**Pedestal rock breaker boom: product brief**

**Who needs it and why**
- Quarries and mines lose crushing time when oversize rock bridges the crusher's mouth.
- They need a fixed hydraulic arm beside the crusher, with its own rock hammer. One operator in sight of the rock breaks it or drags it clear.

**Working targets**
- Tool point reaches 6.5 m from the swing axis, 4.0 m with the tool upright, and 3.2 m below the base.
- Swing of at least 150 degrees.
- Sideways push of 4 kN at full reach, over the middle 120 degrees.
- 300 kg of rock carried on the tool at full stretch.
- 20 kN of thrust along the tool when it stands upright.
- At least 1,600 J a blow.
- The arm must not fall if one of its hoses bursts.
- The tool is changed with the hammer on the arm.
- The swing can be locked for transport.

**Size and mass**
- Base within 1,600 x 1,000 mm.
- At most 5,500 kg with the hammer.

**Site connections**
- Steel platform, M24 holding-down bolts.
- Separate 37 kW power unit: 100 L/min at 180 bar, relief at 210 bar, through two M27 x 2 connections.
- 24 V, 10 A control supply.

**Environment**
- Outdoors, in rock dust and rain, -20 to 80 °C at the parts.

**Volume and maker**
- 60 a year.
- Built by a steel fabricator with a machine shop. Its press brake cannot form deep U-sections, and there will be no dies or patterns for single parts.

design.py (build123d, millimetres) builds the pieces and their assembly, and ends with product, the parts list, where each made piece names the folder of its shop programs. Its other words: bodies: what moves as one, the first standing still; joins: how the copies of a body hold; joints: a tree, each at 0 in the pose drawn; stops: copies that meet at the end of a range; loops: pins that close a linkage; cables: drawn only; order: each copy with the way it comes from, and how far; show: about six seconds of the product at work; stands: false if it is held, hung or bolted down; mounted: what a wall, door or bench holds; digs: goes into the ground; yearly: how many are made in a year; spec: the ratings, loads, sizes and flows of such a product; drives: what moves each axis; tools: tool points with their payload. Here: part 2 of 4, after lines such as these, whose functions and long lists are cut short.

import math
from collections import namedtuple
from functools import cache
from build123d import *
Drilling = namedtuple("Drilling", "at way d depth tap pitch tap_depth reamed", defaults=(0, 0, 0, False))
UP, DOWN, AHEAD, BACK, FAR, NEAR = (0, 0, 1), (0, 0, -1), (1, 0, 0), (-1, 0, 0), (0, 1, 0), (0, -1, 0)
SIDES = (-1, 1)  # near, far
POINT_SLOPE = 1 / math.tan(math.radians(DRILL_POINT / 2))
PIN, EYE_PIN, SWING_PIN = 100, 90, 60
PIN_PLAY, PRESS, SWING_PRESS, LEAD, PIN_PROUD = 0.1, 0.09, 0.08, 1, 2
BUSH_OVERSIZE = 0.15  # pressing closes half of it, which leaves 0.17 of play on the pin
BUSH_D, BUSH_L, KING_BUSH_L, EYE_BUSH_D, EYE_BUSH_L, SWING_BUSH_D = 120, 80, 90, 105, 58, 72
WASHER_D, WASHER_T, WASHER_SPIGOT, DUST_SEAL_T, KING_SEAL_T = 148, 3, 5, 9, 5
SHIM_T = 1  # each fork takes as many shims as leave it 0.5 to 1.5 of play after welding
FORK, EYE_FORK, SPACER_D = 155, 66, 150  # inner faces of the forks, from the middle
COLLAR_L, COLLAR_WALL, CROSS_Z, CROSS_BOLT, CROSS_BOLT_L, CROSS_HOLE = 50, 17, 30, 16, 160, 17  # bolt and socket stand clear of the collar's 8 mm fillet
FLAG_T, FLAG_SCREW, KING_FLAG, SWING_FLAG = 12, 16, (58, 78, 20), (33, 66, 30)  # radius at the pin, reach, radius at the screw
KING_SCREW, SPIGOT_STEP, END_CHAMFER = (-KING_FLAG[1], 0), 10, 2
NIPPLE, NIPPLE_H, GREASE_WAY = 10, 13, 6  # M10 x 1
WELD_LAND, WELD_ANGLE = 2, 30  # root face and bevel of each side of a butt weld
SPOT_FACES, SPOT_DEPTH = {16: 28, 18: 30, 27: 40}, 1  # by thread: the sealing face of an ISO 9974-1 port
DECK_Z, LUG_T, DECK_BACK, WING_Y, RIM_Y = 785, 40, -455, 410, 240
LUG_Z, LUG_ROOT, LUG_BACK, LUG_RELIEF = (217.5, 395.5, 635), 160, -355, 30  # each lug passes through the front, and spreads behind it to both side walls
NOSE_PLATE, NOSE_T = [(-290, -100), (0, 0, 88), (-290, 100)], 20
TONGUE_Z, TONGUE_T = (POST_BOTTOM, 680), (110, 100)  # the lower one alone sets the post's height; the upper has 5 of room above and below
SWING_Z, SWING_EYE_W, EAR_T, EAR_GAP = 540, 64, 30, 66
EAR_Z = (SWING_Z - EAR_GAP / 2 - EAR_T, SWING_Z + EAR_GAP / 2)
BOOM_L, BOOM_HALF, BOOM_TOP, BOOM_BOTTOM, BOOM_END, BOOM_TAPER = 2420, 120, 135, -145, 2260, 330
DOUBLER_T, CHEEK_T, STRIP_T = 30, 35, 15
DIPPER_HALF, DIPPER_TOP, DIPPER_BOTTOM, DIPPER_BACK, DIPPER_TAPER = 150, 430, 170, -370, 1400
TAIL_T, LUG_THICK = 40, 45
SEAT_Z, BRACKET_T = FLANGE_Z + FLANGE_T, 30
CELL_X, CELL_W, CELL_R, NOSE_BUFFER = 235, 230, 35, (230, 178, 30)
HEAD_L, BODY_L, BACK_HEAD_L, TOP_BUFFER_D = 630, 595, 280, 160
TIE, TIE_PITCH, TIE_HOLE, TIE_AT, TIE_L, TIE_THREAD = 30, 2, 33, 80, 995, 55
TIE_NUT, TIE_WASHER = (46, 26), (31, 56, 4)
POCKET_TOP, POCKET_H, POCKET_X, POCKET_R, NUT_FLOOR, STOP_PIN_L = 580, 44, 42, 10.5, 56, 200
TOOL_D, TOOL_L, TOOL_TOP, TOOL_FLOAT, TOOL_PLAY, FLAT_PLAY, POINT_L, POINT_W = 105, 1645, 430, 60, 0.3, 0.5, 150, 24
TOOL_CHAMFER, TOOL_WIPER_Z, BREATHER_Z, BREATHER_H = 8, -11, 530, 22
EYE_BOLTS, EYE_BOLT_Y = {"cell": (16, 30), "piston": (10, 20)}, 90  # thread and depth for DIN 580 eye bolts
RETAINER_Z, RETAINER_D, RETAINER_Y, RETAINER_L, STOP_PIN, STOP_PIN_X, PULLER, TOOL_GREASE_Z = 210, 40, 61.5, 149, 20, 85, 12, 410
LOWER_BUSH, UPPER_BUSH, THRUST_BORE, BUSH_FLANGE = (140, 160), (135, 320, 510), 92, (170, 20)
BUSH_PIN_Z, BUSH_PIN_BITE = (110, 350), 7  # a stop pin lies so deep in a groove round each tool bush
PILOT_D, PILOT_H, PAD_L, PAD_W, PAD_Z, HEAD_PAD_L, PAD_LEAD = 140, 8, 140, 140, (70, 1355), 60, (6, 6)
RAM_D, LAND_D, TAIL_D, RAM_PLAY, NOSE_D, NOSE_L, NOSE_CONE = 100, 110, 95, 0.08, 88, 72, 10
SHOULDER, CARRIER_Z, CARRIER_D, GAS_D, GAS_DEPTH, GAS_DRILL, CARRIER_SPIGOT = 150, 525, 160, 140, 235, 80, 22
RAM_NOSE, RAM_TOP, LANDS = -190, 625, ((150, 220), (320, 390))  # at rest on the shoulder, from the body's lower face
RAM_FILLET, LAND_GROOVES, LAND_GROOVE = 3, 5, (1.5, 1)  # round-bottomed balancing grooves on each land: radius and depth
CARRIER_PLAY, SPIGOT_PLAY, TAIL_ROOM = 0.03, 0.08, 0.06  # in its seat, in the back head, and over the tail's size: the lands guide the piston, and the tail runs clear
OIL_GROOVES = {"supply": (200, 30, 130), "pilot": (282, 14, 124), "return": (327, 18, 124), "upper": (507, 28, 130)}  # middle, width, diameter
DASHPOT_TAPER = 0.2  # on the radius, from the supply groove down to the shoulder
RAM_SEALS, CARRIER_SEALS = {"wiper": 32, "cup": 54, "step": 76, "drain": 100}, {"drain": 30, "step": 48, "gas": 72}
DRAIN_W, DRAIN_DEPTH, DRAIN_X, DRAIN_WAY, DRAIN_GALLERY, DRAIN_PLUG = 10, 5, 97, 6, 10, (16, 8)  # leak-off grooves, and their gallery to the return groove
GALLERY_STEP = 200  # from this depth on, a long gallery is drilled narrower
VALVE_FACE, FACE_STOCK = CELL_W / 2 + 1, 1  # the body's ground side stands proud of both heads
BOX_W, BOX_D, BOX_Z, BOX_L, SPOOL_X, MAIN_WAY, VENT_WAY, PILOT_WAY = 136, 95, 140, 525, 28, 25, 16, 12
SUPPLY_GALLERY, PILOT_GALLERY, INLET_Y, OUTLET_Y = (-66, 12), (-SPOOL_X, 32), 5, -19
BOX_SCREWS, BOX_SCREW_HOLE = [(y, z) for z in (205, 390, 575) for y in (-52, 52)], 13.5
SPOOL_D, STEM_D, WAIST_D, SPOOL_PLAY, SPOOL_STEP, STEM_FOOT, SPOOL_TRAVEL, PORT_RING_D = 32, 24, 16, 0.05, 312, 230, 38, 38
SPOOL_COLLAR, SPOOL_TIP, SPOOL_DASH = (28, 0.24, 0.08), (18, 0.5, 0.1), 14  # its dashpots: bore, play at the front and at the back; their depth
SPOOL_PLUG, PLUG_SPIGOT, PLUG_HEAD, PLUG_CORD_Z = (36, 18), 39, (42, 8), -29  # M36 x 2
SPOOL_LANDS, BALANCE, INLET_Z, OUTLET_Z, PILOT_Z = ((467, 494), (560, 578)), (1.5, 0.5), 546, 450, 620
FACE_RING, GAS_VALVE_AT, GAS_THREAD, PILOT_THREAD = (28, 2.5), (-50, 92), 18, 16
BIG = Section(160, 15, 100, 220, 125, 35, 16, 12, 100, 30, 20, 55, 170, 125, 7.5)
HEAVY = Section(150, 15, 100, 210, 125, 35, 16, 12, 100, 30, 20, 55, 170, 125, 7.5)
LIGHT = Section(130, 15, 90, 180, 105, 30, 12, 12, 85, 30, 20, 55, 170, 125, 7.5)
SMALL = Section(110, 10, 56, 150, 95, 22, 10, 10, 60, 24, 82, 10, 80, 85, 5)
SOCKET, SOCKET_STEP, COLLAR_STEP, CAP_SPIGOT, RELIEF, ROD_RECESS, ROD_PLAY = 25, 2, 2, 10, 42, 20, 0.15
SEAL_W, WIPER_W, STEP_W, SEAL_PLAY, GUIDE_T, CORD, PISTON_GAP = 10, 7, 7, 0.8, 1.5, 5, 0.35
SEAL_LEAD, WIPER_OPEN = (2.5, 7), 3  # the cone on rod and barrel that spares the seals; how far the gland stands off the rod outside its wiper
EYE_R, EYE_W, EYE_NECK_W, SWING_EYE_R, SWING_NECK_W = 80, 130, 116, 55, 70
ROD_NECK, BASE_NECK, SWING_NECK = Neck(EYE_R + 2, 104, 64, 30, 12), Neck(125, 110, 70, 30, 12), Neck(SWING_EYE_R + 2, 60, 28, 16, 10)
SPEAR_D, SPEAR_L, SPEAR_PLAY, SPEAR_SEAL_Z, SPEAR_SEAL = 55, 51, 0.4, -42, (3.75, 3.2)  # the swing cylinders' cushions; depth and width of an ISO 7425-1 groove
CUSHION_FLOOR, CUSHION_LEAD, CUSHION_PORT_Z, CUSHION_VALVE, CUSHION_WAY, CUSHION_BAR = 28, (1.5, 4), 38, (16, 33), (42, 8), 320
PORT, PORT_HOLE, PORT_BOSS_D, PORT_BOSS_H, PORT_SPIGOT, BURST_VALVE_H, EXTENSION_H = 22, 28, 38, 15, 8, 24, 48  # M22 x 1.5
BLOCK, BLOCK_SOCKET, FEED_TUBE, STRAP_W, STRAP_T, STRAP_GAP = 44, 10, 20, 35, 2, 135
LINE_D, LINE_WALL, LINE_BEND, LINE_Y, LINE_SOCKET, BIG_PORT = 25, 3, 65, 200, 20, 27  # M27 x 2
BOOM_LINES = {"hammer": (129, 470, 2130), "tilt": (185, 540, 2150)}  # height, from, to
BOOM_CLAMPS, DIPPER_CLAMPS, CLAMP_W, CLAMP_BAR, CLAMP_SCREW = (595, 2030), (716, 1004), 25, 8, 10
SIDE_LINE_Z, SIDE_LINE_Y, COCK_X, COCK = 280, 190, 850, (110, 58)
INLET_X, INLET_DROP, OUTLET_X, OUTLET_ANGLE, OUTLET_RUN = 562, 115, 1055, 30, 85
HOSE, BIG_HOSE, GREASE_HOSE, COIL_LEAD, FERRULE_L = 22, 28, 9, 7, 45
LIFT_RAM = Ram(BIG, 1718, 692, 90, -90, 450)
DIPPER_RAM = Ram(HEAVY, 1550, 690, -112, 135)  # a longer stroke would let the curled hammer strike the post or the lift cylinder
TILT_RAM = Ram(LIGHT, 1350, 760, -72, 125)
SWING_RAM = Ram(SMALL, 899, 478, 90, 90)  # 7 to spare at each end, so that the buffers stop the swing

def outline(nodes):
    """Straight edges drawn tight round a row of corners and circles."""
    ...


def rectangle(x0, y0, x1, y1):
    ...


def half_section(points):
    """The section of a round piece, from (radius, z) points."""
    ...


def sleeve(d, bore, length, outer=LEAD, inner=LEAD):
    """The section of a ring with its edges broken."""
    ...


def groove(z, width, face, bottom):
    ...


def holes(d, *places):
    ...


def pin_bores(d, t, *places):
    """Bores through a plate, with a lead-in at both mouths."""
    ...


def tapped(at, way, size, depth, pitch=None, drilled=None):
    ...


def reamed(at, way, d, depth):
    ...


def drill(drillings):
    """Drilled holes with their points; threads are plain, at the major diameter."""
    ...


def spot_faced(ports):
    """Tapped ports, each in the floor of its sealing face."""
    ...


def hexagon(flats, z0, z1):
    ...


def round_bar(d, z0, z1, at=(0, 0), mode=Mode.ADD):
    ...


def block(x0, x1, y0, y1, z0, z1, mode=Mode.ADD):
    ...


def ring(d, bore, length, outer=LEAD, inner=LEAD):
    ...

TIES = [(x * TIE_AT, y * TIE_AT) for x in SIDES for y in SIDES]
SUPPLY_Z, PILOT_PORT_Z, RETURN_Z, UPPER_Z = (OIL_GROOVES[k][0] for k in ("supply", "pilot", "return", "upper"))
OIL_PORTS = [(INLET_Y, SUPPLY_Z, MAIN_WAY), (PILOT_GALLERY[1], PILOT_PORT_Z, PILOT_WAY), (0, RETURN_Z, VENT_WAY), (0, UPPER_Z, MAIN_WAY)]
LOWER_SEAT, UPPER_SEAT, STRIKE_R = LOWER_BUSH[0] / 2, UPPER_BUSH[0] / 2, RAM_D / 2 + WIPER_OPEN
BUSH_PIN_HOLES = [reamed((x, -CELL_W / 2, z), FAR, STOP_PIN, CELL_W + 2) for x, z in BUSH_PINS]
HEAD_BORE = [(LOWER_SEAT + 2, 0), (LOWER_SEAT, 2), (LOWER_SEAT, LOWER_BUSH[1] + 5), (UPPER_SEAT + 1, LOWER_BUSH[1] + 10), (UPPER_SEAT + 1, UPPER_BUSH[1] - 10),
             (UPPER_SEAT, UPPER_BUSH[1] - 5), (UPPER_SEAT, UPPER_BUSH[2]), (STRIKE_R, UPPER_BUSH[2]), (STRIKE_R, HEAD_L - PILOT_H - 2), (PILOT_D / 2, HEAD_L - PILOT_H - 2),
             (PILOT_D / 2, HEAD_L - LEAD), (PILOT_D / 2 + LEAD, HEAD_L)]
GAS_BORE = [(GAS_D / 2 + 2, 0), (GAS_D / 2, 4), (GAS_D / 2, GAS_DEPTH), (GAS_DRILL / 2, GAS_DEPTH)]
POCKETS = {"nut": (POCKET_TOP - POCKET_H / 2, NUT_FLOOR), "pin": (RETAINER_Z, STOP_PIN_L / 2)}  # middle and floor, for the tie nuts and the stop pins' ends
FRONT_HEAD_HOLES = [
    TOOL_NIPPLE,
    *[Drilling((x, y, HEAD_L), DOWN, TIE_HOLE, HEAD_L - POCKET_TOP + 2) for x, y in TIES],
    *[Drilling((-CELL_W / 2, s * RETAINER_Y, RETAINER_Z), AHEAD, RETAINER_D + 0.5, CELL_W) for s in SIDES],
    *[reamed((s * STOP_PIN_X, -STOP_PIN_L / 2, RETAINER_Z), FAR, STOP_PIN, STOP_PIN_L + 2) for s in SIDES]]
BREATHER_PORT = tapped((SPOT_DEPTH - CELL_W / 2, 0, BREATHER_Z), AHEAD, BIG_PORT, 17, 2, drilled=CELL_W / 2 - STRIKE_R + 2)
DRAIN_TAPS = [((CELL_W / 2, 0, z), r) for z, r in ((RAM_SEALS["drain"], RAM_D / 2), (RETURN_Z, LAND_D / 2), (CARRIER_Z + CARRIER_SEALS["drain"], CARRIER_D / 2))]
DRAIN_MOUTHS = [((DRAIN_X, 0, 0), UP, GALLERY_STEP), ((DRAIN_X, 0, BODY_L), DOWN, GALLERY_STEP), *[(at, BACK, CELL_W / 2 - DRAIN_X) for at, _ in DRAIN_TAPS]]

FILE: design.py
BODY_HOLES = [
    *[Drilling((x, y, z), way, TIE_HOLE, BODY_L / 2 + 5) for x, y in TIES for z, way in ((0, UP), (BODY_L, DOWN))],
    *[tapped(at, way, DRAIN_PLUG[0], DRAIN_PLUG[1] + 3, 1.5, drilled=reach) for at, way, reach in DRAIN_MOUTHS],
    *[Drilling((DRAIN_X, 0, z), way, DRAIN_GALLERY, abs(RETURN_Z - z)) for z, way in ((GALLERY_STEP, UP), (BODY_L - GALLERY_STEP, DOWN))],
    *[Drilling(at, BACK, DRAIN_WAY, CELL_W / 2 - r + 1) for at, r in DRAIN_TAPS]]
FACE_HOLES = [
    *[Drilling((-VALVE_FACE, y, z), AHEAD, d, VALVE_FACE - math.sqrt((LAND_D / 2 + 2) ** 2 - (abs(y) + d / 2) ** 2)) for y, z, d in OIL_PORTS],
    *[tapped((-VALVE_FACE, y, z), AHEAD, 12, 19) for y, z in BOX_SCREWS]]
BACK_HEAD_HOLES = [
    *[Drilling((x, y, 0), UP, TIE_HOLE, BACK_HEAD_L) for x, y in TIES],
    *[tapped((0, s * EYE_BOLT_Y, BACK_HEAD_L), DOWN, *EYE_BOLTS["cell"]) for s in SIDES]]
GAS_PORT = tapped((SPOT_DEPTH - CELL_W / 2, *GAS_VALVE_AT), AHEAD, GAS_THREAD, 17, 1.5, drilled=77)


def cell_block(z0, z1, proud=0):
    with BuildSketch(Plane.XY.offset(z0), mode=Mode.PRIVATE) as sketch, Locations((-proud / 2, 0)):
        RectangleRounded(CELL_W + proud, CELL_W, CELL_R)
    extrude(sketch.sketch, z1 - z0)


@cache
def make_front_head():
    with BuildPart() as part:
        cell_block(0, HEAD_L)
        for z, floor in POCKETS.values():
            for side in SIDES:
                with BuildSketch(Plane.XZ.offset(side * floor)), Locations(*[(s * (POCKET_X + CELL_W / 2), z) for s in SIDES]):
                    RectangleRounded(CELL_W, POCKET_H, POCKET_R)
                extrude(amount=side * CELL_W / 2, mode=Mode.SUBTRACT)
        revolve(half_section([(0, 0), *HEAD_BORE, (0, HEAD_L)]), Axis.Z, mode=Mode.SUBTRACT)
        drill(BUSH_PIN_HOLES + FRONT_HEAD_HOLES)
        spot_faced([BREATHER_PORT])
    return part.part


PILOT_R = PILOT_D / 2 - 0.05
PILOT = [(PILOT_R - LEAD, -PILOT_H), (PILOT_R, LEAD - PILOT_H), (PILOT_R, 0)]
SEAL_SEATS = {"wiper": (WIPER_W, HEAVY.seal), "cup": (SEAL_W, HEAVY.seal), "gas": (SEAL_W, HEAVY.seal), "step": (STEP_W, HEAVY.seal), "drain": (DRAIN_W, DRAIN_DEPTH)}


def seal_seats(seals, r):
    """The piston's seals stand behind a groove that is open to the return."""
    return [p for kind, z in seals.items() for p in groove(z, SEAL_SEATS[kind][0], r, r + SEAL_SEATS[kind][1])]


OIL_BORE = [p for z, w, d in OIL_GROOVES.values() for p in groove(z, w, LAND_D / 2, d / 2)]
DASHPOT = [(LAND_D / 2, SHOULDER), (LAND_D / 2 + DASHPOT_TAPER, OIL_BORE[0][1])]
BODY_BORE = [(STRIKE_R + LEAD, -PILOT_H), (STRIKE_R, LEAD - PILOT_H), (STRIKE_R, RAM_SEALS["wiper"] - WIPER_W / 2), *seal_seats(RAM_SEALS, RAM_D / 2)[1:],
             (RAM_D / 2, SHOULDER - RAM_FILLET), (RAM_D / 2 + RAM_FILLET, SHOULDER), *DASHPOT, *OIL_BORE[1:],
             (LAND_D / 2, CARRIER_Z), (CARRIER_D / 2, CARRIER_Z), (CARRIER_D / 2, BODY_L - 2), (CARRIER_D / 2 + 2, BODY_L)]
BODY_PROUD = VALVE_FACE + FACE_STOCK - CELL_W / 2


@cache
def make_hammer_body():
    with BuildPart() as part:
        cell_block(0, BODY_L, BODY_PROUD)
        block(-CELL_W, -VALVE_FACE, -CELL_W, CELL_W, 0, BODY_L, Mode.SUBTRACT)
        revolve(half_section([(0, -PILOT_H), *PILOT, (0, 0)]), Axis.Z)
        revolve(half_section([(0, -PILOT_H), *BODY_BORE, (0, BODY_L)]), Axis.Z, mode=Mode.SUBTRACT)
        drill(BODY_HOLES + FACE_HOLES)
    return part.part


@cache
def make_back_head():
    with BuildPart() as part:
        cell_block(0, BACK_HEAD_L)
        revolve(half_section([(0, 0), *GAS_BORE, (0, GAS_DEPTH)]), Axis.Z, mode=Mode.SUBTRACT)
        drill([Drilling((0, 0, 0), UP, GAS_DRILL, GAS_DEPTH), *BACK_HEAD_HOLES])
        spot_faced([GAS_PORT])
    return part.part


CARRIER_L = BODY_L - CARRIER_Z
CORD_GROOVE, CORD_DEPTH = 6, 4
CARRIER_RINGS, GAS_RING_Z = [CARRIER_SEALS["drain"] + s * 16 for s in SIDES], CARRIER_L + CARRIER_SPIGOT / 2
CARRIER_HOLES = [Drilling((s * CARRIER_D / 2, 0, CARRIER_SEALS["drain"]), (-s, 0, 0), DRAIN_WAY, (CARRIER_D - TAIL_D) / 2) for s in SIDES]


@cache
def make_seal_carrier():
    r, spigot, b, top, root = (CARRIER_D - CARRIER_PLAY) / 2, (GAS_D - SPIGOT_PLAY) / 2, (TAIL_D + TAIL_ROOM) / 2, CARRIER_L + CARRIER_SPIGOT, CARRIER_D / 2 - CORD_DEPTH
    with BuildPart() as part:
        revolve(half_section([
            (b + RAM_FILLET, 0), (r - LEAD, 0), (r, LEAD), *groove(CARRIER_RINGS[0], CORD_GROOVE, r, root), *groove(CARRIER_SEALS["drain"], DRAIN_W, r, r - 2), *groove(CARRIER_RINGS[1], CORD_GROOVE, r, root),
            (r, CARRIER_L), (spigot, CARRIER_L), *groove(GAS_RING_Z, CORD_GROOVE, spigot, GAS_D / 2 - CORD_DEPTH), (spigot, top - LEAD), (spigot - LEAD, top), (b + LEAD, top), (b, top - LEAD),
            *[(max(x, b), z) for x, z in seal_seats(CARRIER_SEALS, TAIL_D / 2)[::-1]], (b, RAM_FILLET)]), Axis.Z)
        drill(CARRIER_HOLES)
    return part.part


SHANK_R, LAND_R, TAIL_R = ((d - RAM_PLAY) / 2 for d in (RAM_D, LAND_D, TAIL_D))
RAM_ROOTS = list(zip((SHANK_R, SHANK_R, SHANK_R, TAIL_R), (z for land in LANDS for z in land)))  # where the lands meet shank, waist and tail
LAND_GROOVE_Z = [a + (b - a) * (k + 0.5) / LAND_GROOVES for a, b in LANDS for k in range(LAND_GROOVES)]
RAM_PROFILE = [(0, RAM_NOSE), (NOSE_D / 2 - 3, RAM_NOSE), (NOSE_D / 2, RAM_NOSE + 3), (NOSE_D / 2, RAM_NOSE + NOSE_L), (SHANK_R, RAM_NOSE + NOSE_L + NOSE_CONE),
               RAM_ROOTS[0], (LAND_R - LEAD / 2, LANDS[0][0]), (LAND_R, LANDS[0][0] + LEAD / 2), (LAND_R, LANDS[0][1]), *RAM_ROOTS[1:3], (LAND_R, LANDS[1][0]), (LAND_R, LANDS[1][1]), RAM_ROOTS[3],
               (TAIL_R, RAM_TOP - 6), (TAIL_R - 2, RAM_TOP), (0, RAM_TOP)]
RAM_EYE_BOLT = tapped((0, 0, RAM_TOP), DOWN, *EYE_BOLTS["piston"])


@cache
def make_hammer_piston():
    """The grooves even out the pressure round its lands, and catch dirt."""
    radius, depth = LAND_GROOVE
    with BuildPart() as part:
        revolve(half_section(RAM_PROFILE), Axis.Z)
        fillet([e for e in part.edges().filter_by(GeomType.CIRCLE) if any(math.dist((e.radius, e.arc_center.Z), root) < 0.01 for root in RAM_ROOTS)], RAM_FILLET)
        with Locations(*[(0, 0, z) for z in LAND_GROOVE_Z]):
            Torus(LAND_R - depth + radius, radius, mode=Mode.SUBTRACT)
        drill([RAM_EYE_BOLT])
    return part.part


def pin_groove(z, r):
    return groove(z, STOP_PIN - 0.5, r, r - BUSH_PIN_BITE - 0.3)


@cache
def make_lower_bush():
    r, b, (flange, t) = (LOWER_BUSH[0] + PRESS) / 2, TOOL_D / 2, BUSH_FLANGE
    with BuildPart() as part:
        revolve(half_section([(b + WIPER_OPEN, -t), (flange / 2 - 2, -t), (flange / 2, 2 - t), (flange / 2, 0), (r, 0), *pin_groove(BUSH_PIN_Z[0], r), (r, LOWER_BUSH[1] - 2), (r - 2, LOWER_BUSH[1]),
                              (b + 2, LOWER_BUSH[1]), (b, LOWER_BUSH[1] - 2), *groove(TOOL_WIPER_Z, WIPER_W, b, b + HEAVY.seal)[:0:-1], (b + WIPER_OPEN, TOOL_WIPER_Z - WIPER_W / 2)]), Axis.Z)
    return part.part


STRUCK_R = (TOOL_D - TOOL_PLAY) / 2 - TOOL_CHAMFER
TOOL_GREASE_WAYS = [Drilling((0, s * UPPER_SEAT, TOOL_GREASE_Z), (0, -s, 0), GREASE_WAY, UPPER_SEAT - TOOL_D / 2 + 1) for s in SIDES]


@cache
def make_upper_bush():
    """Its cone takes the thrust of the tool's chamfer. Grease runs round it, through to the tool, up to the cone and down to the lower bush."""
    d, low, high = UPPER_BUSH
    r, b = (d + PRESS) / 2, TOOL_D / 2
    cone = [(x, TOOL_TOP + TOOL_FLOAT + STRUCK_R - x) for x in (THRUST_BORE / 2, b - 1)]
    with BuildPart() as part:
        revolve(half_section([(b + 3, low), (r - 1, low), (r, low + 1), *pin_groove(BUSH_PIN_Z[1], r), *groove(TOOL_GREASE_Z, NIPPLE, r, r - 2), (r, high - 1), (r - 1, high),
                              (THRUST_BORE / 2, high), *cone, *groove(cone[1][1] - 3, 6, b, b + 1)[2::-1], *groove(TOOL_GREASE_Z, NIPPLE, b, b + 2)[::-1], (b, low + 3)]), Axis.Z)
        drill(TOOL_GREASE_WAYS)
    return part.part


FLAT_R, FLAT_Z = RETAINER_D / 2 + FLAT_PLAY, RETAINER_Z - FLAT_PLAY - TOOL_FLOAT / 2
TOOL_TIP = TOOL_TOP - TOOL_L


@cache
def make_tool():
    """A moil point with two retainer flats; it hangs on the retainers. Its struck face is ground square, and the chamfer leaves it room to spread."""
    with BuildPart() as part:
        round_bar(TOOL_D - TOOL_PLAY, TOOL_TIP, TOOL_TOP)
        chamfer(part.edges().sort_by(Axis.Z)[-1], TOOL_CHAMFER)
        with BuildSketch(Plane.YZ):
            with Locations(*[(s * RETAINER_Y, FLAT_Z) for s in SIDES]):
                SlotCenterToCenter(TOOL_FLOAT, 2 * FLAT_R, rotation=90)
        extrude(amount=TOOL_D, both=True, mode=Mode.SUBTRACT)
        wedge = outline([(POINT_W / 2, TOOL_TIP), (TOOL_D, TOOL_TIP), (TOOL_D, TOOL_TIP + POINT_L), (TOOL_D / 2, TOOL_TIP + POINT_L)])
        for k in range(4):
            extrude(Plane.XZ.rotated((0, 0, 90 * k)) * wedge, TOOL_D, both=True, mode=Mode.SUBTRACT)
    return part.part


PULLER_HOLE = tapped((0, 0, 0), UP, PULLER, 18)


@cache
def make_retainer():
    """Tapped for a puller, which draws it out through the housing's rear window."""
    with BuildPart() as part:
        round_bar(RETAINER_D, 0, RETAINER_L)
        chamfer(part.edges().filter_by(GeomType.CIRCLE), END_CHAMFER)
        drill([PULLER_HOLE])
    return part.part


@cache
def make_tie_bolt():
    """Threaded M30 x 2 at both ends."""
    with BuildPart() as part:
        round_bar(TIE, 0, TIE_L)
        chamfer(part.edges().filter_by(GeomType.CIRCLE), END_CHAMFER)
    return part.part


BOX_TOP = BOX_Z + BOX_L
PILOT_MOUTHS, SUPPLY_MOUTHS = ([((*at, BOX_Z), UP), ((*at, BOX_TOP), DOWN)] for at in (PILOT_GALLERY, SUPPLY_GALLERY))
CROSS_MOUTH = (-SPOOL_X, BOX_W / 2, PILOT_Z)  # from the pilot gallery to the spool's head, under the plug's spigot
HOSE_PORTS = [tapped((SPOT_DEPTH - BOX_D, y, z), AHEAD, BIG_PORT, 17, 2, drilled=BOX_D - SPOOL_X - SPOT_DEPTH) for y, z in ((OUTLET_Y, OUTLET_Z), (INLET_Y, INLET_Z))]
SPOOL_SEAT = SPOOL_STEP - SPOOL_DASH
SPOOL_BORES = [reamed((-SPOOL_X, 0, top), DOWN, d, top - floor) for d, top, floor in ((SPOOL_D, BOX_TOP, SPOOL_STEP), (SPOOL_COLLAR[0], SPOOL_STEP, SPOOL_SEAT), (STEM_D, SPOOL_SEAT, SUPPLY_Z + 5))]
BOX_GALLERIES = [
    tapped((-SPOOL_X, 0, BOX_TOP), DOWN, SPOOL_PLUG[0], SPOOL_PLUG[1] + 3, 2, drilled=SPOOL_PLUG[1] + 6),
    *[tapped(at, way, PILOT_THREAD, 15, 1.5, drilled=GALLERY_STEP) for at, way in PILOT_MOUTHS],
    Drilling((*PILOT_GALLERY, BOX_TOP - GALLERY_STEP), DOWN, PILOT_WAY, BOX_L - 2 * GALLERY_STEP + 2),
    *[tapped(at, way, BIG_PORT, 18, 2, drilled=BOX_L / 2 + 2) for at, way in SUPPLY_MOUTHS],
    tapped(CROSS_MOUTH, NEAR, PILOT_THREAD, 15, 1.5, drilled=BOX_W / 2 - PILOT_GALLERY[1]),
    Drilling((*PILOT_GALLERY, PILOT_Z), NEAR, PILOT_WAY, PILOT_GALLERY[1])]
BOX_PORTS = [Drilling((0, y, z), BACK, d, -SUPPLY_GALLERY[0] if z == SUPPLY_Z else SPOOL_X) for y, z, d in OIL_PORTS]
PORT_RING = groove(UPPER_Z, MAIN_WAY, SPOOL_D / 2, PORT_RING_D / 2)
FACE_RECESS = (FACE_RING[0] + 2 * FACE_RING[1], 1.9)


@cache
def make_valve_box():
    """Supply stands under the spool's stem and in its waist; the pilot on its head throws it down, and the middle land turns the upper chamber's ring port from return to supply."""
    with BuildPart() as part:
        block(-BOX_D, 0, -BOX_W / 2, BOX_W / 2, BOX_Z, BOX_TOP)
        with BuildSketch(Plane.YZ), Locations(*[(y, z) for y, z, _ in OIL_PORTS]):
            Circle(FACE_RECESS[0] / 2)
        extrude(amount=-FACE_RECESS[1], mode=Mode.SUBTRACT)
        with BuildSketch(Plane.YZ), Locations(*BOX_SCREWS):
            Circle(BOX_SCREW_HOLE / 2)
        extrude(amount=-BOX_D, mode=Mode.SUBTRACT)
        round_bar(PORT_RING_D, PORT_RING[0][1], PORT_RING[-1][1], (-SPOOL_X, 0), Mode.SUBTRACT)
        drill(SPOOL_BORES + BOX_GALLERIES + BOX_PORTS)
        spot_faced(HOSE_PORTS)
    return part.part


PLUG_POCKET = reamed((0, 0, -PLUG_SPIGOT), UP, SPOOL_TIP[0], SPOOL_DASH)
PLUG_HOLES = [PLUG_POCKET, *[Drilling((s * 14, 0, PLUG_HEAD[1]), DOWN, 6, PLUG_HEAD[1] - 2) for s in SIDES]]  # the dashpot, and two for a pin spanner
SPOOL_END = BOX_TOP - PLUG_SPIGOT + SPOOL_DASH - SPOOL_TRAVEL
COLLAR_CONE = [((SPOOL_COLLAR[0] - SPOOL_COLLAR[1]) / 2, SPOOL_SEAT + 0.5), ((SPOOL_COLLAR[0] - SPOOL_COLLAR[2]) / 2, SPOOL_STEP)]
TIP_CONE = [((SPOOL_TIP[0] - SPOOL_TIP[2]) / 2, SPOOL_END - SPOOL_DASH), ((SPOOL_TIP[0] - SPOOL_TIP[1]) / 2, SPOOL_END + SPOOL_TIP[1] / 2 * POINT_SLOPE)]


@cache
def make_valve_spool():
    """Its collar and its tip each run into a dashpot, and land on its conical floor."""
    stem, land, waist, seat = (STEM_D - SPOOL_PLAY) / 2, (SPOOL_D - SPOOL_PLAY) / 2, WAIST_D / 2, SPOOL_COLLAR[0] / 2
    lands = [[(land, a), *[p for k in (1, 2) for p in groove(a + k * (b - a) / 3, BALANCE[0], land, land - BALANCE[1])], (land, b)] for a, b in SPOOL_LANDS]
    (a, b), (c, d) = SPOOL_LANDS
    point = SPOOL_END + (SPOOL_TIP[0] / 2 - 5) * POINT_SLOPE
    with BuildPart() as part:
        revolve(half_section([
            (0, STEM_FOOT), (stem - 0.5, STEM_FOOT), (stem, STEM_FOOT + 0.5), *[(r, SPOOL_SEAT + SPOOL_PLAY - (seat - r) * POINT_SLOPE) for r in (stem, seat - 0.6)], *COLLAR_CONE, (waist, SPOOL_STEP),
            (waist, a), *lands[0], (waist, b), (waist, c), *lands[1], (TIP_CONE[0][0], d), *TIP_CONE, (5, point), (0, point)]), Axis.Z)
    return part.part


def turned_plug():
    r, head, spigot, top = SPOOL_PLUG[0] / 2, PLUG_HEAD[0] / 2, SPOOL_D / 2 - 0.04, PLUG_HEAD[1]
    with BuildPart() as part:
        revolve(half_section([
            (0, -PLUG_SPIGOT), (spigot - LEAD, -PLUG_SPIGOT), (spigot, LEAD - PLUG_SPIGOT), *groove(PLUG_CORD_Z, 3.4, spigot, FACE_RING[0] / 2), (spigot, -SPOOL_PLUG[1]), (r - 1.5, -SPOOL_PLUG[1]),
            (r, 1.5 - SPOOL_PLUG[1]), *groove(-2, 4, r, r - 1.5)[:3], (head, 0), (head, top - LEAD), (head - LEAD, top), (0, top)]), Axis.Z)
    return part.part


@cache
def make_spool_plug():
    with BuildPart() as part:
        add(turned_plug())
        drill(PLUG_HOLES)
    return part.part


# ---- Cylinders

def spigot_l(s):
    return s.collar_l - SOCKET


def barrel_z(s):
    return s.base_neck + s.cap


def barrel_l(ram):
    return ram.section.stop + ram.section.piston + ram.stroke


def gland_z(ram):
    """The barrel's end and the gland's inner face, where the piston stops."""
    return barrel_z(ram.section) + barrel_l(ram)


def collar_z(ram):
    return gland_z(ram) - SOCKET


def rod_l(ram):
    s = ram.section
    return ram.closed - s.rod_neck - (barrel_z(s) + s.stop + s.piston - ROD_RECESS)


def collar_bore(s):
    """Wider than the barrel, so that the piston's seal passes the port untouched."""
    return s.bore + 2 * COLLAR_STEP


def screw_circle(s):
    return [Pos(radial((s.collar_d + collar_bore(s)) / 4, 360 * (k + 0.5) / s.screws, 0)) for k in range(s.screws)]


def radial(r, clock, z):
    return (r * math.cos(math.radians(clock)), r * math.sin(math.radians(clock)), z)


BASE_PORT_Z, HEAD_PORT_Z = 36, SOCKET + 20


def barrel_holes(s):
    """A swing cylinder has this port in its cap."""
    return [] if s is SMALL else [Drilling((s.bore / 2 + s.wall, 0, BASE_PORT_Z), BACK, PORT_HOLE, s.wall + 4)]


def weld_bevel(s):
    return round((s.wall - WELD_LAND) * math.tan(math.radians(WELD_ANGLE)), 1)


def barrel_profiles(ram):
    """Outside and inside: bevelled for the cap's weld, and turned true to the bore for the collar."""
    s, top = ram.section, barrel_l(ram)
    b, r, shoulder = s.bore / 2, s.bore / 2 + s.wall, top - SOCKET - 2
    return ([(b + WELD_LAND, 0), (r, weld_bevel(s)), (r, shoulder), (r - SOCKET_STEP, shoulder), (r - SOCKET_STEP, top - LEAD), (r - SOCKET_STEP - LEAD, top)],
            [(b, 0), (b, top - SEAL_LEAD[1]), (b + SEAL_LEAD[0], top)])


def barrel(ram):
    """Honed tube."""
    outside, inside = barrel_profiles(ram)
    with BuildPart() as part:
        revolve(half_section(outside + inside[::-1]), Axis.Z)
        drill(barrel_holes(ram.section))
    return part.part


def cap_rim(s):
    """Its spigot backs the root of the V-weld."""
    b, r, top = s.bore / 2, s.bore / 2 + s.wall, s.cap + CAP_SPIGOT
    return [(0, 0), (r - 3, 0), (r, 3), (r, s.cap - weld_bevel(s)), (b + WELD_LAND, s.cap), (b - 0.05, s.cap), (b - 0.05, top - LEAD), (b - 0.05 - LEAD, top)]


def spigot_hole(neck, z, way):
    """Centres an eye for its weld."""
    return Drilling((0, 0, z), way, neck.spigot, neck.length + 2)


def turned_cap(s):
    stop, top = s.bore / 3, s.cap + s.stop
    with BuildPart() as part:
        revolve(half_section([*cap_rim(s), (stop, s.cap + CAP_SPIGOT), (stop, top - LEAD), (stop - LEAD, top), (0, top)]), Axis.Z)
    return part.part


def end_cap(s):
    with BuildPart() as part:
        add(turned_cap(s))
        drill([spigot_hole(BASE_NECK, 0, UP)])
    return part.part


def collar_holes(s):
    return [Drilling((s.collar_d / 2, 0, HEAD_PORT_Z), BACK, PORT_HOLE, (s.collar_d - s.bore) / 2 + 4),
            *[tapped(tuple((p * Pos(0, 0, s.collar_l)).position), DOWN, s.screw, 2 * s.screw) for p in screw_circle(s)]]


def head_collar(s):
    r, b, socket = s.collar_d / 2, collar_bore(s) / 2, s.bore / 2 + s.wall - SOCKET_STEP + 0.03
    with BuildPart() as part:
        revolve(half_section([(socket + LEAD, 0), (r - 1, 0), (r, 1), (r, s.collar_l - 1), (r - 1, s.collar_l), (b + 1.5, s.collar_l), (b, s.collar_l - 4), (b, SOCKET), (socket, SOCKET), (socket, LEAD)]), Axis.Z)
        drill(collar_holes(s))
    return part.part


def gland_seats(s):
    """Along the gland: its O-ring, rod seal and wiper."""
    return spigot_l(s) - 14, spigot_l(s) - 2, spigot_l(s) + s.flange - 6.5


def gland_holes(s):
    return [Drilling(tuple((p * Pos(0, 0, spigot_l(s) + s.flange)).position), DOWN, s.screw + 1.5, s.flange + 2) for p in screw_circle(s)]

def gland(s):
    """The rod runs in the iron; the spigot's end is relieved to let the oil in, and the wiper's lip stands out of its open mouth."""
    r, b, spigot, flange, top = collar_bore(s) / 2 - 0.05, s.rod / 2, spigot_l(s), s.collar_d / 2, spigot_l(s) + s.flange
    cord, seal, wiper = gland_seats(s)
    with BuildPart() as part:
        revolve(half_section([
            (b + 2, 0), (r - 7, 0), (r - 6, 1), (r - 6, RELIEF - 8), (r, RELIEF), *groove(cord, CORD_GROOVE, r, collar_bore(s) / 2 - CORD_DEPTH), (r, spigot), (flange, spigot), (flange, top - 3),
            (flange - 3, top), (b + WIPER_OPEN, top), (b + WIPER_OPEN, wiper + WIPER_W / 2), *groove(wiper, WIPER_W, b, b + s.seal)[2::-1], *groove(seal, SEAL_W, b, b + s.seal)[::-1], (b, 2)]), Axis.Z)
        for h in gland_holes(s):
            round_bar(h.d, spigot, top, h.at[:2], Mode.SUBTRACT)
    return part.part


def piston_seats(s):
    """Along the piston: two guide bands, their width, and the seal between them."""
    return s.piston * 0.2, s.piston * 0.8, s.piston // 5, s.piston / 2


SPEAR_R = (SPEAR_D - SPEAR_PLAY) / 2
SPEAR_GROOVE = groove(SPEAR_SEAL_Z, SPEAR_SEAL[1], SPEAR_R, SPEAR_D / 2 - SPEAR_SEAL[0])
ROD_CORD = 8  # the O-ring that seals the piston to the rod lies so deep in its recess


def rod_cord_d(s):
    return s.rod + 2 * (CORD_DEPTH - CORD)


def piston(s):
    r, hole, head = s.bore / 2 - PISTON_GAP, s.bolt / 2 + 1, s.bolt * 0.75 + 2
    first, second, band, seal = piston_seats(s)
    nose = [(head, -SPEAR_L), (SPEAR_R - 1.5, -SPEAR_L), (SPEAR_R, 4 - SPEAR_L), (SPEAR_R, 0)] if s is SMALL else [(head, 0)]
    with BuildPart() as part:
        revolve(half_section([
            *nose, (r - 2, 0), (r, 2), *groove(first, band, r, s.bore / 2 - GUIDE_T), *groove(seal, SEAL_W, r, s.bore / 2 - s.seal), *groove(second, band, r, s.bore / 2 - GUIDE_T),
            (r, s.piston - 2), (r - 2, s.piston), (s.rod / 2 + 1, s.piston), (s.rod / 2, s.piston - 1),
            *groove(s.piston - ROD_CORD, CORD_GROOVE, s.rod / 2, s.rod / 2 + CORD_DEPTH)[::-1], (s.rod / 2, s.piston - ROD_RECESS), (hole, s.piston - ROD_RECESS),
            (hole, s.bolt + 1), (head, s.bolt + 1)]), Axis.Z)
    return part.part


def bolt_l(s):
    return 5 * round((s.piston - ROD_RECESS + 0.5 * s.bolt) / 5)


def gland_screw_l(s):
    return 5 * round((s.flange + 1.5 * s.screw) / 5)


def rod_holes(ram):
    """For the piston's bolt, and for the eye's spigot."""
    s = ram.section
    return [tapped((0, 0, 0), UP, s.bolt, 2 * s.bolt, 2), spigot_hole(SWING_NECK if s is SMALL else ROD_NECK, rod_l(ram), DOWN)]


def rod_profile(ram):
    """Its lead-in spares the seals that are pushed on over the piston's end."""
    r = (ram.section.rod - ROD_PLAY) / 2
    return [(r - SEAL_LEAD[0], 0), (r, SEAL_LEAD[1]), (r, rod_l(ram))]


def rod(ram):
    with BuildPart() as part:
        revolve(half_section([(0, 0), *rod_profile(ram), (0, rod_l(ram))]), Axis.Z)
        drill(rod_holes(ram))
    return part.part


def eye_nipple(r, width):
    return [tapped((-r, 0, width / 2), AHEAD, NIPPLE, 10, 1, drilled=r / 2)]


def eye(r, width, neck, neck_w, seat):
    """A cylinder's eye, cut from thick plate; its neck points along x."""
    fillet_r = r / 2
    waist = math.sqrt((r + fillet_r) ** 2 - (neck_w / 2 + fillet_r) ** 2) + 1
    with BuildPart() as part:
        extrude(outline([(0, 0, r), (waist, -neck_w / 2 - fillet_r, -fillet_r), (neck, -neck_w / 2), (neck, neck_w / 2), (waist, neck_w / 2 + fillet_r, -fillet_r)]), width, dir=UP)
        pin_bores(seat, width, (0, 0))
        drill(eye_nipple(r, width))
    return part.part


def neck_profile(reach, neck):
    """(radius, x) from the shoulder outward: the cone and the flat end of the rod or cap make the groove for the weld."""
    pilot, end = neck.spigot / 2 - 0.1, reach + neck.length
    return [(neck.d / 2, neck.shoulder), (neck.d / 2, reach - (neck.d - neck.root) / 2), (neck.root / 2, reach), (pilot, reach), (pilot, end - LEAD), (pilot - LEAD, end)]


def necked_eye(r, width, reach, neck_w, seat, neck):
    profile = neck_profile(reach, neck)
    with BuildPart() as part:
        add(eye(r, width, neck.shoulder, neck_w, seat))
        with Locations(Plane((0, 0, width / 2), z_dir=AHEAD).location):
            add(Solid.revolve(half_section([(0, neck.shoulder), *profile, (0, profile[-1][1])]), 360, Axis.Z))
    return part.part


BASE_EYE, ROD_EYE = ((EYE_R, EYE_W, reach, EYE_NECK_W, EYE_BUSH_D, neck) for reach, neck in ((HEAVY.base_neck, BASE_NECK), (HEAVY.rod_neck, ROD_NECK)))
SWING_BASE_EYE, SWING_EYE = ((SWING_EYE_R, SWING_EYE_W, reach, SWING_NECK_W, SWING_BUSH_D, SWING_NECK) for reach in (SMALL.base_neck, SMALL.rod_neck))


@cache
def make_base_eye():
    return necked_eye(*BASE_EYE)


@cache
def make_rod_eye():
    return necked_eye(*ROD_EYE)


@cache
def make_swing_eye():
    return necked_eye(*SWING_EYE)


@cache
def make_swing_base_eye():
    return necked_eye(*SWING_BASE_EYE)


@cache
def make_lift_barrel():
    return barrel(LIFT_RAM)


@cache
def make_lift_rod():
    return rod(LIFT_RAM)


@cache
def make_dipper_barrel():
    return barrel(DIPPER_RAM)


@cache
def make_dipper_rod():
    return rod(DIPPER_RAM)


@cache
def make_tilt_barrel():
    return barrel(TILT_RAM)


@cache
def make_tilt_rod():
    return rod(TILT_RAM)


@cache
def make_swing_barrel():
    return barrel(SWING_RAM)


@cache
def make_swing_rod():
    return rod(SWING_RAM)


@cache
def make_lift_end_cap():
    return end_cap(BIG)


@cache
def make_dipper_end_cap():
    return end_cap(HEAVY)


@cache
def make_lift_head_collar():
    return head_collar(BIG)


@cache
def make_dipper_head_collar():
    return head_collar(HEAVY)


@cache
def make_lift_gland():
    return gland(BIG)


@cache
def make_dipper_gland():
    return gland(HEAVY)


@cache
def make_lift_piston():
    return piston(BIG)


@cache
def make_dipper_piston():
    return piston(HEAVY)


@cache
def make_tilt_end_cap():
    return end_cap(LIGHT)


@cache
def make_tilt_head_collar():
    return head_collar(LIGHT)


@cache
def make_tilt_gland():
    return gland(LIGHT)


@cache
def make_tilt_piston():
    return piston(LIGHT)


CAP_R, CAP_TOP = SMALL.bore / 2 + SMALL.wall, SMALL.cap + SMALL.stop
CUSHION_PORT = tapped((2 * SPOT_DEPTH - CAP_R, 0, CUSHION_PORT_Z), AHEAD, CUSHION_VALVE[0], 15, 1.5, drilled=CAP_R - SPEAR_D / 2)
SWING_CAP_HOLES = [
    Drilling((CAP_R, 0, CUSHION_PORT_Z), BACK, PORT_HOLE, PORT_SPIGOT + 4), Drilling((CAP_R, 0, CUSHION_PORT_Z), BACK, 16, CAP_R - SPEAR_D / 2 + 2),
    Drilling((-CUSHION_WAY[0], 0, CAP_TOP), DOWN, CUSHION_WAY[1], CAP_TOP - CUSHION_PORT_Z), spigot_hole(SWING_NECK, 0, UP)]


def turned_swing_cap():
    b = SPEAR_D / 2
    with BuildPart() as part:
        revolve(half_section([*cap_rim(SMALL), (b + CUSHION_LEAD[0], CAP_TOP), (b, CAP_TOP - CUSHION_LEAD[1]), (b, CUSHION_FLOOR), (0, CUSHION_FLOOR)]), Axis.Z)
    return part.part


@cache
def make_swing_end_cap():
    """For the last 31 before the buffer, the seal on the piston's spear shuts the port off, and the oil must leave through the cushion valve. The seal stops short of the ports."""
    with BuildPart() as part:
        add(turned_swing_cap())
        spot_faced([CUSHION_PORT])
        drill(SWING_CAP_HOLES)
    return part.part


@cache
def make_swing_head_collar():
    return head_collar(SMALL)


@cache
def make_swing_gland():
    return gland(SMALL)


@cache
def make_swing_piston():
    """Its spear carries the cushion's seal, which goes in and comes out with the rod."""
    with BuildPart() as part:
        add(piston(SMALL))
        revolve(half_section(SPEAR_GROOVE), Axis.Z, mode=Mode.SUBTRACT)
    return part.part


@cache
def make_port_boss():
    r, spigot, b = PORT_BOSS_D / 2, PORT_HOLE / 2 - 0.1, PORT / 2
    with BuildPart() as part:
        revolve(half_section([(b, -PORT_SPIGOT), (spigot - 0.5, -PORT_SPIGOT), (spigot, 0.5 - PORT_SPIGOT), (spigot, 0), (r, 0), (r, PORT_BOSS_H - 1), (r - 1, PORT_BOSS_H), (b, PORT_BOSS_H)]), Axis.Z)
    return part.part


def feed_r(s):
    return s.collar_d / 2 + PORT_BOSS_H + BLOCK / 2


def feed_l(ram):
    return collar_z(ram) + HEAD_PORT_Z - ram.feed_end - BLOCK + 2 * BLOCK_SOCKET


@cache
def make_lift_feed_tube():
    return ring(FEED_TUBE, FEED_TUBE - 2 * LINE_WALL, feed_l(LIFT_RAM), 0, 0)


@cache
def make_dipper_feed_tube():
    return ring(FEED_TUBE, FEED_TUBE - 2 * LINE_WALL, feed_l(DIPPER_RAM), 0, 0)


@cache
def make_tilt_feed_tube():
    return ring(FEED_TUBE, FEED_TUBE - 2 * LINE_WALL, feed_l(TILT_RAM), 0, 0)


# ---- Pins and bushes

WIDE, BRACKET_WIDE, DOUBLER_WIDE, LUG_WIDE = FORK + CHEEK_T, FORK + 2 * BRACKET_T, BOOM_HALF + DOUBLER_T, EYE_FORK + LUG_THICK


def cross_hole(d, z):
    return [Drilling((d / 2, 0, z), BACK, CROSS_HOLE, d)]


def pin(d, half):
    """Its plain end stands at the near fork; a bolt through the far collar keeps it still."""
    with BuildPart() as part:
        round_bar(d - PIN_PLAY, -half - PIN_PROUD, half + COLLAR_L)
        chamfer(part.edges().filter_by(GeomType.CIRCLE), 3)
        drill(cross_hole(d, half + CROSS_Z))
    return part.part


@cache
def make_pivot_pin():
    return pin(PIN, WIDE)


@cache
def make_wrist_pin():
    return pin(PIN, BRACKET_WIDE)


@cache
def make_long_eye_pin():
    return pin(EYE_PIN, WIDE)


@cache
def make_middle_eye_pin():
    return pin(EYE_PIN, DOUBLER_WIDE)


@cache
def make_short_eye_pin():
    return pin(EYE_PIN, LUG_WIDE)


def pin_collar(d):
    with BuildPart() as part:
        revolve(sleeve(d + 2 * COLLAR_WALL, d + 1, COLLAR_L), Axis.Z)
        drill(cross_hole(d + 2 * COLLAR_WALL, CROSS_Z))
    return part.part


@cache
def make_pivot_collar():
    return pin_collar(PIN)


@cache
def make_eye_collar():
    return pin_collar(EYE_PIN)


def flag_pin(d, length):
    """Hangs down from z = 0; its spigot is welded into the flag."""
    r, spigot = (d - PIN_PLAY) / 2, (d - SPIGOT_STEP) / 2 - 0.2
    with BuildPart() as part:
        revolve(half_section([(0, -length), (r - 3, -length), (r, 3 - length), (r, 0), (spigot, 0), (spigot, FLAG_T - 3), (spigot - 3, FLAG_T), (0, FLAG_T)]), Axis.Z)
    return part.part


def flag(d, size):
    with BuildPart() as part:
        extrude(outline([(0, 0, size[0]), (size[1], 0, size[2])]), FLAG_T, dir=UP)
        holes(d - SPIGOT_STEP, (0, 0))
        holes(FLAG_SCREW + 2, (size[1], 0))
    return part.part


KING_TOP, KING_HALF = DECK_Z + LUG_T + NOSE_T, (LUG_Z[1] + LUG_T - LUG_Z[0]) / 2
LOWER_KING_Z, KING_BUSH_Z = LUG_Z[0] + KING_HALF, [z + t / 2 for z, t in zip(TONGUE_Z, TONGUE_T)]
SWING_PIN_TOP = EAR_Z[1] + EAR_T


def grease_ways(end, way, bush):
    """From a nipple in a king pin's end to the groove of its bush."""
    half = abs(bush - end) / 2
    return [tapped((0, 0, end), way, NIPPLE, 12, 1, drilled=half), Drilling((0, 0, (end + bush) / 2), way, GREASE_WAY, half + 3), Drilling((0, PIN / 2, bush), NEAR, GREASE_WAY, PIN / 2)]


LOWER_KING_WAYS, UPPER_KING_WAYS = grease_ways(-KING_HALF - PIN_PROUD, UP, LOWER_KING_Z - KING_BUSH_Z[0]), grease_ways(FLAG_T, DOWN, KING_BUSH_Z[1] - KING_TOP)
SWING_PULLER = tapped((0, 0, FLAG_T), DOWN, PULLER, 18)


@cache
def make_lower_king_pin():
    """It is let down through the upper pin's bores until it stands on the nose rib"""
    with BuildPart() as part:
        add(pin(PIN, KING_HALF))
        drill(LOWER_KING_WAYS)
    return part.part


@cache
def make_upper_king_pin():
    with BuildPart() as part:
        add(flag_pin(PIN, KING_TOP - LUG_Z[2]))
        drill(UPPER_KING_WAYS)
    return part.part


@cache
def make_swing_pin():
    with BuildPart() as part:
        add(flag_pin(SWING_PIN, SWING_PIN_TOP - EAR_Z[0]))
        drill([SWING_PULLER])
    return part.part


FOOT_PIN_L = 2 * WIDE + PIN_PROUD


@cache
def make_foot_pin():
    """A flag holds it, for a collar would strike the pedestal at the end of the swing"""
    return flag_pin(PIN, FOOT_PIN_L)


@cache
def make_king_flag():
    return flag(PIN, KING_FLAG)


@cache
def make_swing_flag():
    return flag(SWING_PIN, SWING_FLAG)


def bush(d, bore, length):
    """With a grease groove round its middle."""
    r, b = (d + PRESS) / 2, (bore + BUSH_OVERSIZE) / 2
    with BuildPart() as part:
        revolve(half_section([(b + LEAD, 0), (r - LEAD, 0), (r, LEAD), (r, length - LEAD), (r - LEAD, length), (b + LEAD, length), (b, length - LEAD),
                              *groove(length / 2, GREASE_WAY, b, b + 1.5)[::-1], (b, LEAD)]), Axis.Z)
    return part.part


@cache
def make_pivot_bush():
    """Hardened: raking sideways at the shortest radius puts 120 MPa on it, and 160 on its outer edge."""
    return bush(BUSH_D, PIN, BUSH_L)


@cache
def make_king_bush():
    return bush(BUSH_D, PIN, KING_BUSH_L)


@cache
def make_eye_bush():
    return bush(EYE_BUSH_D, EYE_PIN, EYE_BUSH_L)


SWING_BUSH_L = SWING_EYE_W / 2 - 2


@cache
def make_swing_bush():
    """Grease comes in between the two of an eye."""
    return ring(SWING_BUSH_D + SWING_PRESS, SWING_PIN + BUSH_OVERSIZE, SWING_BUSH_L)


@cache
def make_thrust_washer():
    """Its spigot is pressed into the mouth of a bush seat; its bevel leads it into the fork."""
    r, spigot, b = WASHER_D / 2, (BUSH_D + PRESS) / 2, PIN / 2 + 0.5
    with BuildPart() as part:
        revolve(half_section([(b, -WASHER_SPIGOT), (spigot - 0.5, -WASHER_SPIGOT), (spigot, 0.5 - WASHER_SPIGOT), (spigot, 0), (r, 0), (r, 1), (r - 4, WASHER_T), (b + LEAD, WASHER_T), (b, WASHER_T - LEAD)]), Axis.Z)
    return part.part


@cache
def make_pivot_shim():
    return ring(WASHER_D, PIN + 1, SHIM_T, 0, 0)


# ---- Lines

def line_tube(name):
    return ring(LINE_D, LINE_D - 2 * LINE_WALL, BOOM_LINES[name][2] - BOOM_LINES[name][1], 0, 0)


@cache
def make_hammer_tube():
    return line_tube("hammer")


@cache
def make_tilt_tube():
    return line_tube("tilt")


def bent_tube(first, angle, second):
    """Runs along x, then turns toward y; the straights are given without the bend."""
    with BuildPart() as part:
        with BuildLine() as path:
            start = Line((0, 0), (first, 0))
            turn = JernArc(start @ 1, start % 1, LINE_BEND, angle)
            PolarLine(turn @ 1, second, angle)
        with BuildSketch(Plane.YZ):
            Circle(LINE_D / 2)
            Circle(LINE_D / 2 - LINE_WALL, mode=Mode.SUBTRACT)
        sweep(path=path.line)
    return part.part


COCK_END = COCK[0] / 2 + 22 - LINE_SOCKET
INLET_TUBE = (COCK_X - COCK_END - INLET_X - LINE_BEND, 90, INLET_DROP - LINE_BEND)
OUTLET_TUBE = (OUTLET_X - COCK_X - COCK_END, OUTLET_ANGLE, OUTLET_RUN)


@cache
def make_inlet_tube():
    return bent_tube(*INLET_TUBE)


@cache
def make_outlet_tube():
    return bent_tube(*OUTLET_TUBE)


LINE_PITCH = BOOM_LINES["tilt"][0] - BOOM_LINES["hammer"][0]
SADDLE_SHORT = 4
Clamp = namedtuple("Clamp", "half seats screws")
TWIN, SINGLE = Clamp(50, (-LINE_PITCH / 2, LINE_PITCH / 2), (0,)), Clamp(38, (0,), (-24, 24))


def saddle_holes(h, clamp):
    return [tapped((x, h - SADDLE_SHORT, CLAMP_W / 2), NEAR, CLAMP_SCREW, 15, drilled=h) for x in clamp.screws]


def saddle(h, clamp):
    """A welded block with a seat for each tube, whose middles lie h above its foot."""
    with BuildPart() as part:
        with BuildSketch():
            add(rectangle(-clamp.half, 0, clamp.half, h - SADDLE_SHORT))
            with Locations(*[(x, h) for x in clamp.seats]):
                Circle(LINE_D / 2, mode=Mode.SUBTRACT)
        extrude(amount=CLAMP_W)
        drill(saddle_holes(h, clamp))
    return part.part


SADDLE_H = {"foot": LINE_Y - DOUBLER_WIDE, "head": LINE_Y - FORK, "side": SIDE_LINE_Y - DIPPER_HALF}


@cache
def make_foot_saddle():
    return saddle(SADDLE_H["foot"], TWIN)


@cache
def make_head_saddle():
    return saddle(SADDLE_H["head"], TWIN)


@cache
def make_side_saddle():
    return saddle(SADDLE_H["side"], SINGLE)


def clamp_bar(clamp):
    with BuildPart() as part:
        extrude(rectangle(-clamp.half, -CLAMP_W / 2, clamp.half, CLAMP_W / 2), CLAMP_BAR, dir=UP)
        holes(CLAMP_SCREW + 1, *[(x, 0) for x in clamp.screws])
    return part.part


@cache
def make_twin_clamp_bar():
    return clamp_bar(TWIN)


@cache
def make_single_clamp_bar():
    return clamp_bar(SINGLE)


# ---- Bought parts

HEXES = {6: (10, 4), 10: (16, 6.4), 12: (18, 7.5), 16: (24, 10), 24: (36, 15)}  # across flats, head height
NUTS = {16: (24, 14.8, 19.6), 24: (36, 21.5, 28), TIE: (*TIE_NUT, 0)}  # across flats, height of the hexagon and full height over a nylon collar


@cache
def make_hex_bolt(size, length):
    with BuildPart() as part:
        round_bar(size, -length, 0)
        hexagon(HEXES[size][0], 0, HEXES[size][1])
    return part.part


@cache
def make_cap_screw(size, length):
    with BuildPart() as part:
        round_bar(size, -length, 0)
        round_bar(1.5 * size if size > 6 else 10, 0, size)
        with BuildSketch(Plane.XY.offset(size)):
            RegularPolygon(0.41 * size, 6, major_radius=False)
        extrude(amount=-0.55 * size, mode=Mode.SUBTRACT)
    return part.part


@cache
def make_plug(size, length):
    with BuildPart() as part:
        round_bar(size, -length, 0)
        with BuildSketch():
            RegularPolygon(size / 4, 6, major_radius=False)
        extrude(amount=-0.4 * length, mode=Mode.SUBTRACT)
    return part.part


@cache
def make_nut(size):
    with BuildPart() as part:
        flats, height, collar = NUTS[size]
        hexagon(flats, 0, height)
        if collar:
            round_bar(0.94 * flats, height, collar)
        Hole(size / 2)
    return part.part


@cache
def make_washer(bore, d, t):
    return ring(d, bore, t, 0, 0)


@cache
def make_stop_pin():
    with BuildPart() as part:
        revolve(sleeve(STOP_PIN, STOP_PIN - 8, STOP_PIN_L, 1.5, 0), Axis.Z)
    return part.part


@cache
def make_o_ring(bore, cord):
    with BuildPart() as part:
        Torus((bore + cord) / 2, cord / 2)
    return part.part


@cache
def make_seal(bore, d, width):
    """A plain ring about z = 0."""
    with BuildPart() as part:
        revolve(half_section([(bore / 2, -width / 2), (d / 2, -width / 2), (d / 2, width / 2), (bore / 2, width / 2)]), Axis.Z)
    return part.part


@cache
def make_rod_seal(rod_d, depth, width=SEAL_W):
    """A U-ring at its free size, its lips toward -z."""
    r, z = rod_d / 2, (width - SEAL_PLAY) / 2
    with BuildPart() as part:
        revolve(half_section([(r - 0.15 * depth, -z), (r + 0.25 * depth, -z), (r + 0.5 * depth, 0.2 * z), (r + 0.7 * depth, -z), (r + depth, -z), (r + depth, z), (r + 0.1 * depth, z)]), Axis.Z)
    return part.part


@cache
def make_piston_seal(bore, depth, width=SEAL_W):
    """A crowned double-acting ring at its free size."""
    r, z = bore / 2, (width - SEAL_PLAY) / 2
    with BuildPart() as part:
        revolve(half_section([(r - depth, -z), (r - 0.5 * depth, -z), (r + 0.15 * depth, -0.25 * z), (r + 0.15 * depth, 0.25 * z), (r - 0.5 * depth, z), (r - depth, z)]), Axis.Z)
    return part.part


@cache
def make_step_seal(rod_d, depth):
    """A slide ring with its energiser, as one ring at its free size; its edge lies toward -z."""
    r, z = rod_d / 2, (STEP_W - SEAL_PLAY) / 2
    with BuildPart() as part:
        revolve(half_section([(r + 0.4 * depth, -z), (r + depth, -z), (r + depth, 0.5 * z), (r + 0.7 * depth, z), (r + 0.3 * depth, z), (r - 0.15 * depth, -0.4 * z), (r + 0.4 * depth, -0.4 * z)]), Axis.Z)
    return part.part


@cache
def make_wiper(rod_d, depth):
    """At its free size; its lip stands out toward +z."""
    r, z = rod_d / 2, (WIPER_W - SEAL_PLAY) / 2
    with BuildPart() as part:
        revolve(half_section([(r + 0.5, -z), (r + depth, -z), (r + depth, z), (r + WIPER_OPEN - 0.5, z), (r + 0.5, 8), (r - 0.15 * depth, 8), (r + 0.5, z)]), Axis.Z)
    return part.part


def make_guide_band(s):
    return make_seal(s.bore - 2 * GUIDE_T, s.bore - 0.2, piston_seats(s)[2] - 0.3)


@cache
def make_grease_nipple():
    with BuildPart() as part:
        round_bar(NIPPLE, -7, 0)
        hexagon(12, 0, 5)
        round_bar(7, 5, NIPPLE_H)
    return part.part


STUD_L, NUT_L, ELBOW_R, ELBOW_RUN = 14, 12, 22, 12


@cache
def make_hose_end(hose, thread=0, elbow=False):
    """A swaged hose end along z: a threaded stud, or a cutting-ring nut that grips a tube's end at z = 0. An elbow turns toward x."""
    neck = 0.75 * hose
    with BuildPart() as part:
        if thread:
            round_bar(thread, -STUD_L, 0)
            hexagon(thread + 5, 0, NUT_L)
        else:
            hexagon(LINE_D + 11, -LINE_SOCKET, NUT_L)
            round_bar(LINE_D, -LINE_SOCKET, 0, mode=Mode.SUBTRACT)
        with BuildLine(Plane.XZ) as path:
            start = Line((0, 0), (0, NUT_L))
            turn = JernArc(start @ 1, start % 1, ELBOW_R, -90) if elbow else start
            Line(turn @ 1, turn @ 1 + (turn % 1) * ELBOW_RUN)
        with BuildSketch():
            Circle(neck / 2)
        sweep(path=path.line)
        with BuildSketch(Plane(mouth(elbow) * Pos(0, 0, -FERRULE_L))):
            Circle(hose / 2 + 3)
        extrude(amount=FERRULE_L)
    return part.part


def mouth(elbow):
    """Where the hose leaves a hose end, along z."""
    run = ELBOW_RUN + FERRULE_L
    return Pos(ELBOW_R + run, 0, NUT_L + ELBOW_R) * Rot(0, 90, 0) if elbow else Pos(0, 0, NUT_L + run)


@cache
def make_port_block(stud):
    """A right-angle tube coupling, the tube toward x: with a stud underneath, or a tapped port on top."""
    with BuildPart() as part:
        block(-BLOCK / 2, BLOCK / 2, -BLOCK / 2, BLOCK / 2, 0, BLOCK)
        fillet(part.edges().filter_by(Axis.Z), 5)
        for x in SIDES:
            for y in SIDES:
                round_bar(8, BLOCK, BLOCK + 5, (16 * x, 16 * y))
        if stud:
            round_bar(PORT, -STUD_L, 0)
            round_bar(12, -STUD_L, BLOCK / 2 + 6, mode=Mode.SUBTRACT)
        else:
            round_bar(PORT, BLOCK - STUD_L - 1, BLOCK, mode=Mode.SUBTRACT)
            round_bar(12, BLOCK / 2 - 6, BLOCK, mode=Mode.SUBTRACT)
        for d, start in ((FEED_TUBE, BLOCK / 2 - BLOCK_SOCKET), (12, 0)):
            with BuildSketch(Plane.YZ.offset(start)), Locations((0, BLOCK / 2)):
                Circle(d / 2)
            extrude(amount=BLOCK, mode=Mode.SUBTRACT)
    return part.part


@cache
def make_tube_strap(s):
    r, reach = s.bore / 2 + s.wall, feed_r(s)
    with BuildPart() as part:
        round_bar(2 * (r + STRAP_T), 0, STRAP_W)
        block(-r - 20, reach, -STRAP_T, STRAP_T, 0, STRAP_W)
        round_bar(FEED_TUBE + 2 * STRAP_T, 0, STRAP_W, (reach, 0))
        holes(2 * r, (0, 0))
        holes(FEED_TUBE, (reach, 0))
    return part.part


def adapter(h):
    """A stud below and a port above."""
    with BuildPart() as part:
        round_bar(PORT, -STUD_L, 0)
        hexagon(PORT + 5, 0, h)
        round_bar(PORT, h - STUD_L - 3, h, mode=Mode.SUBTRACT)
        Hole(6)
    return part.part


@cache
def make_hose_burst_valve():
    return adapter(BURST_VALVE_H)


@cache
def make_port_extension():
    """Carries the lift cylinder's lower elbow out past the post's side."""
    return adapter(EXTENSION_H)


@cache
def make_cushion_valve():
    """Its nose parts the way from the cushion from the way to the port."""
    d, length = CUSHION_VALVE
    with BuildPart() as part:
        hexagon(d + 6, 0, 12)
        round_bar(d, -12, 0)
        round_bar(d - 5, -length, 0)
        round_bar(d - 1.55, -length, 7 - length)
    return part.part
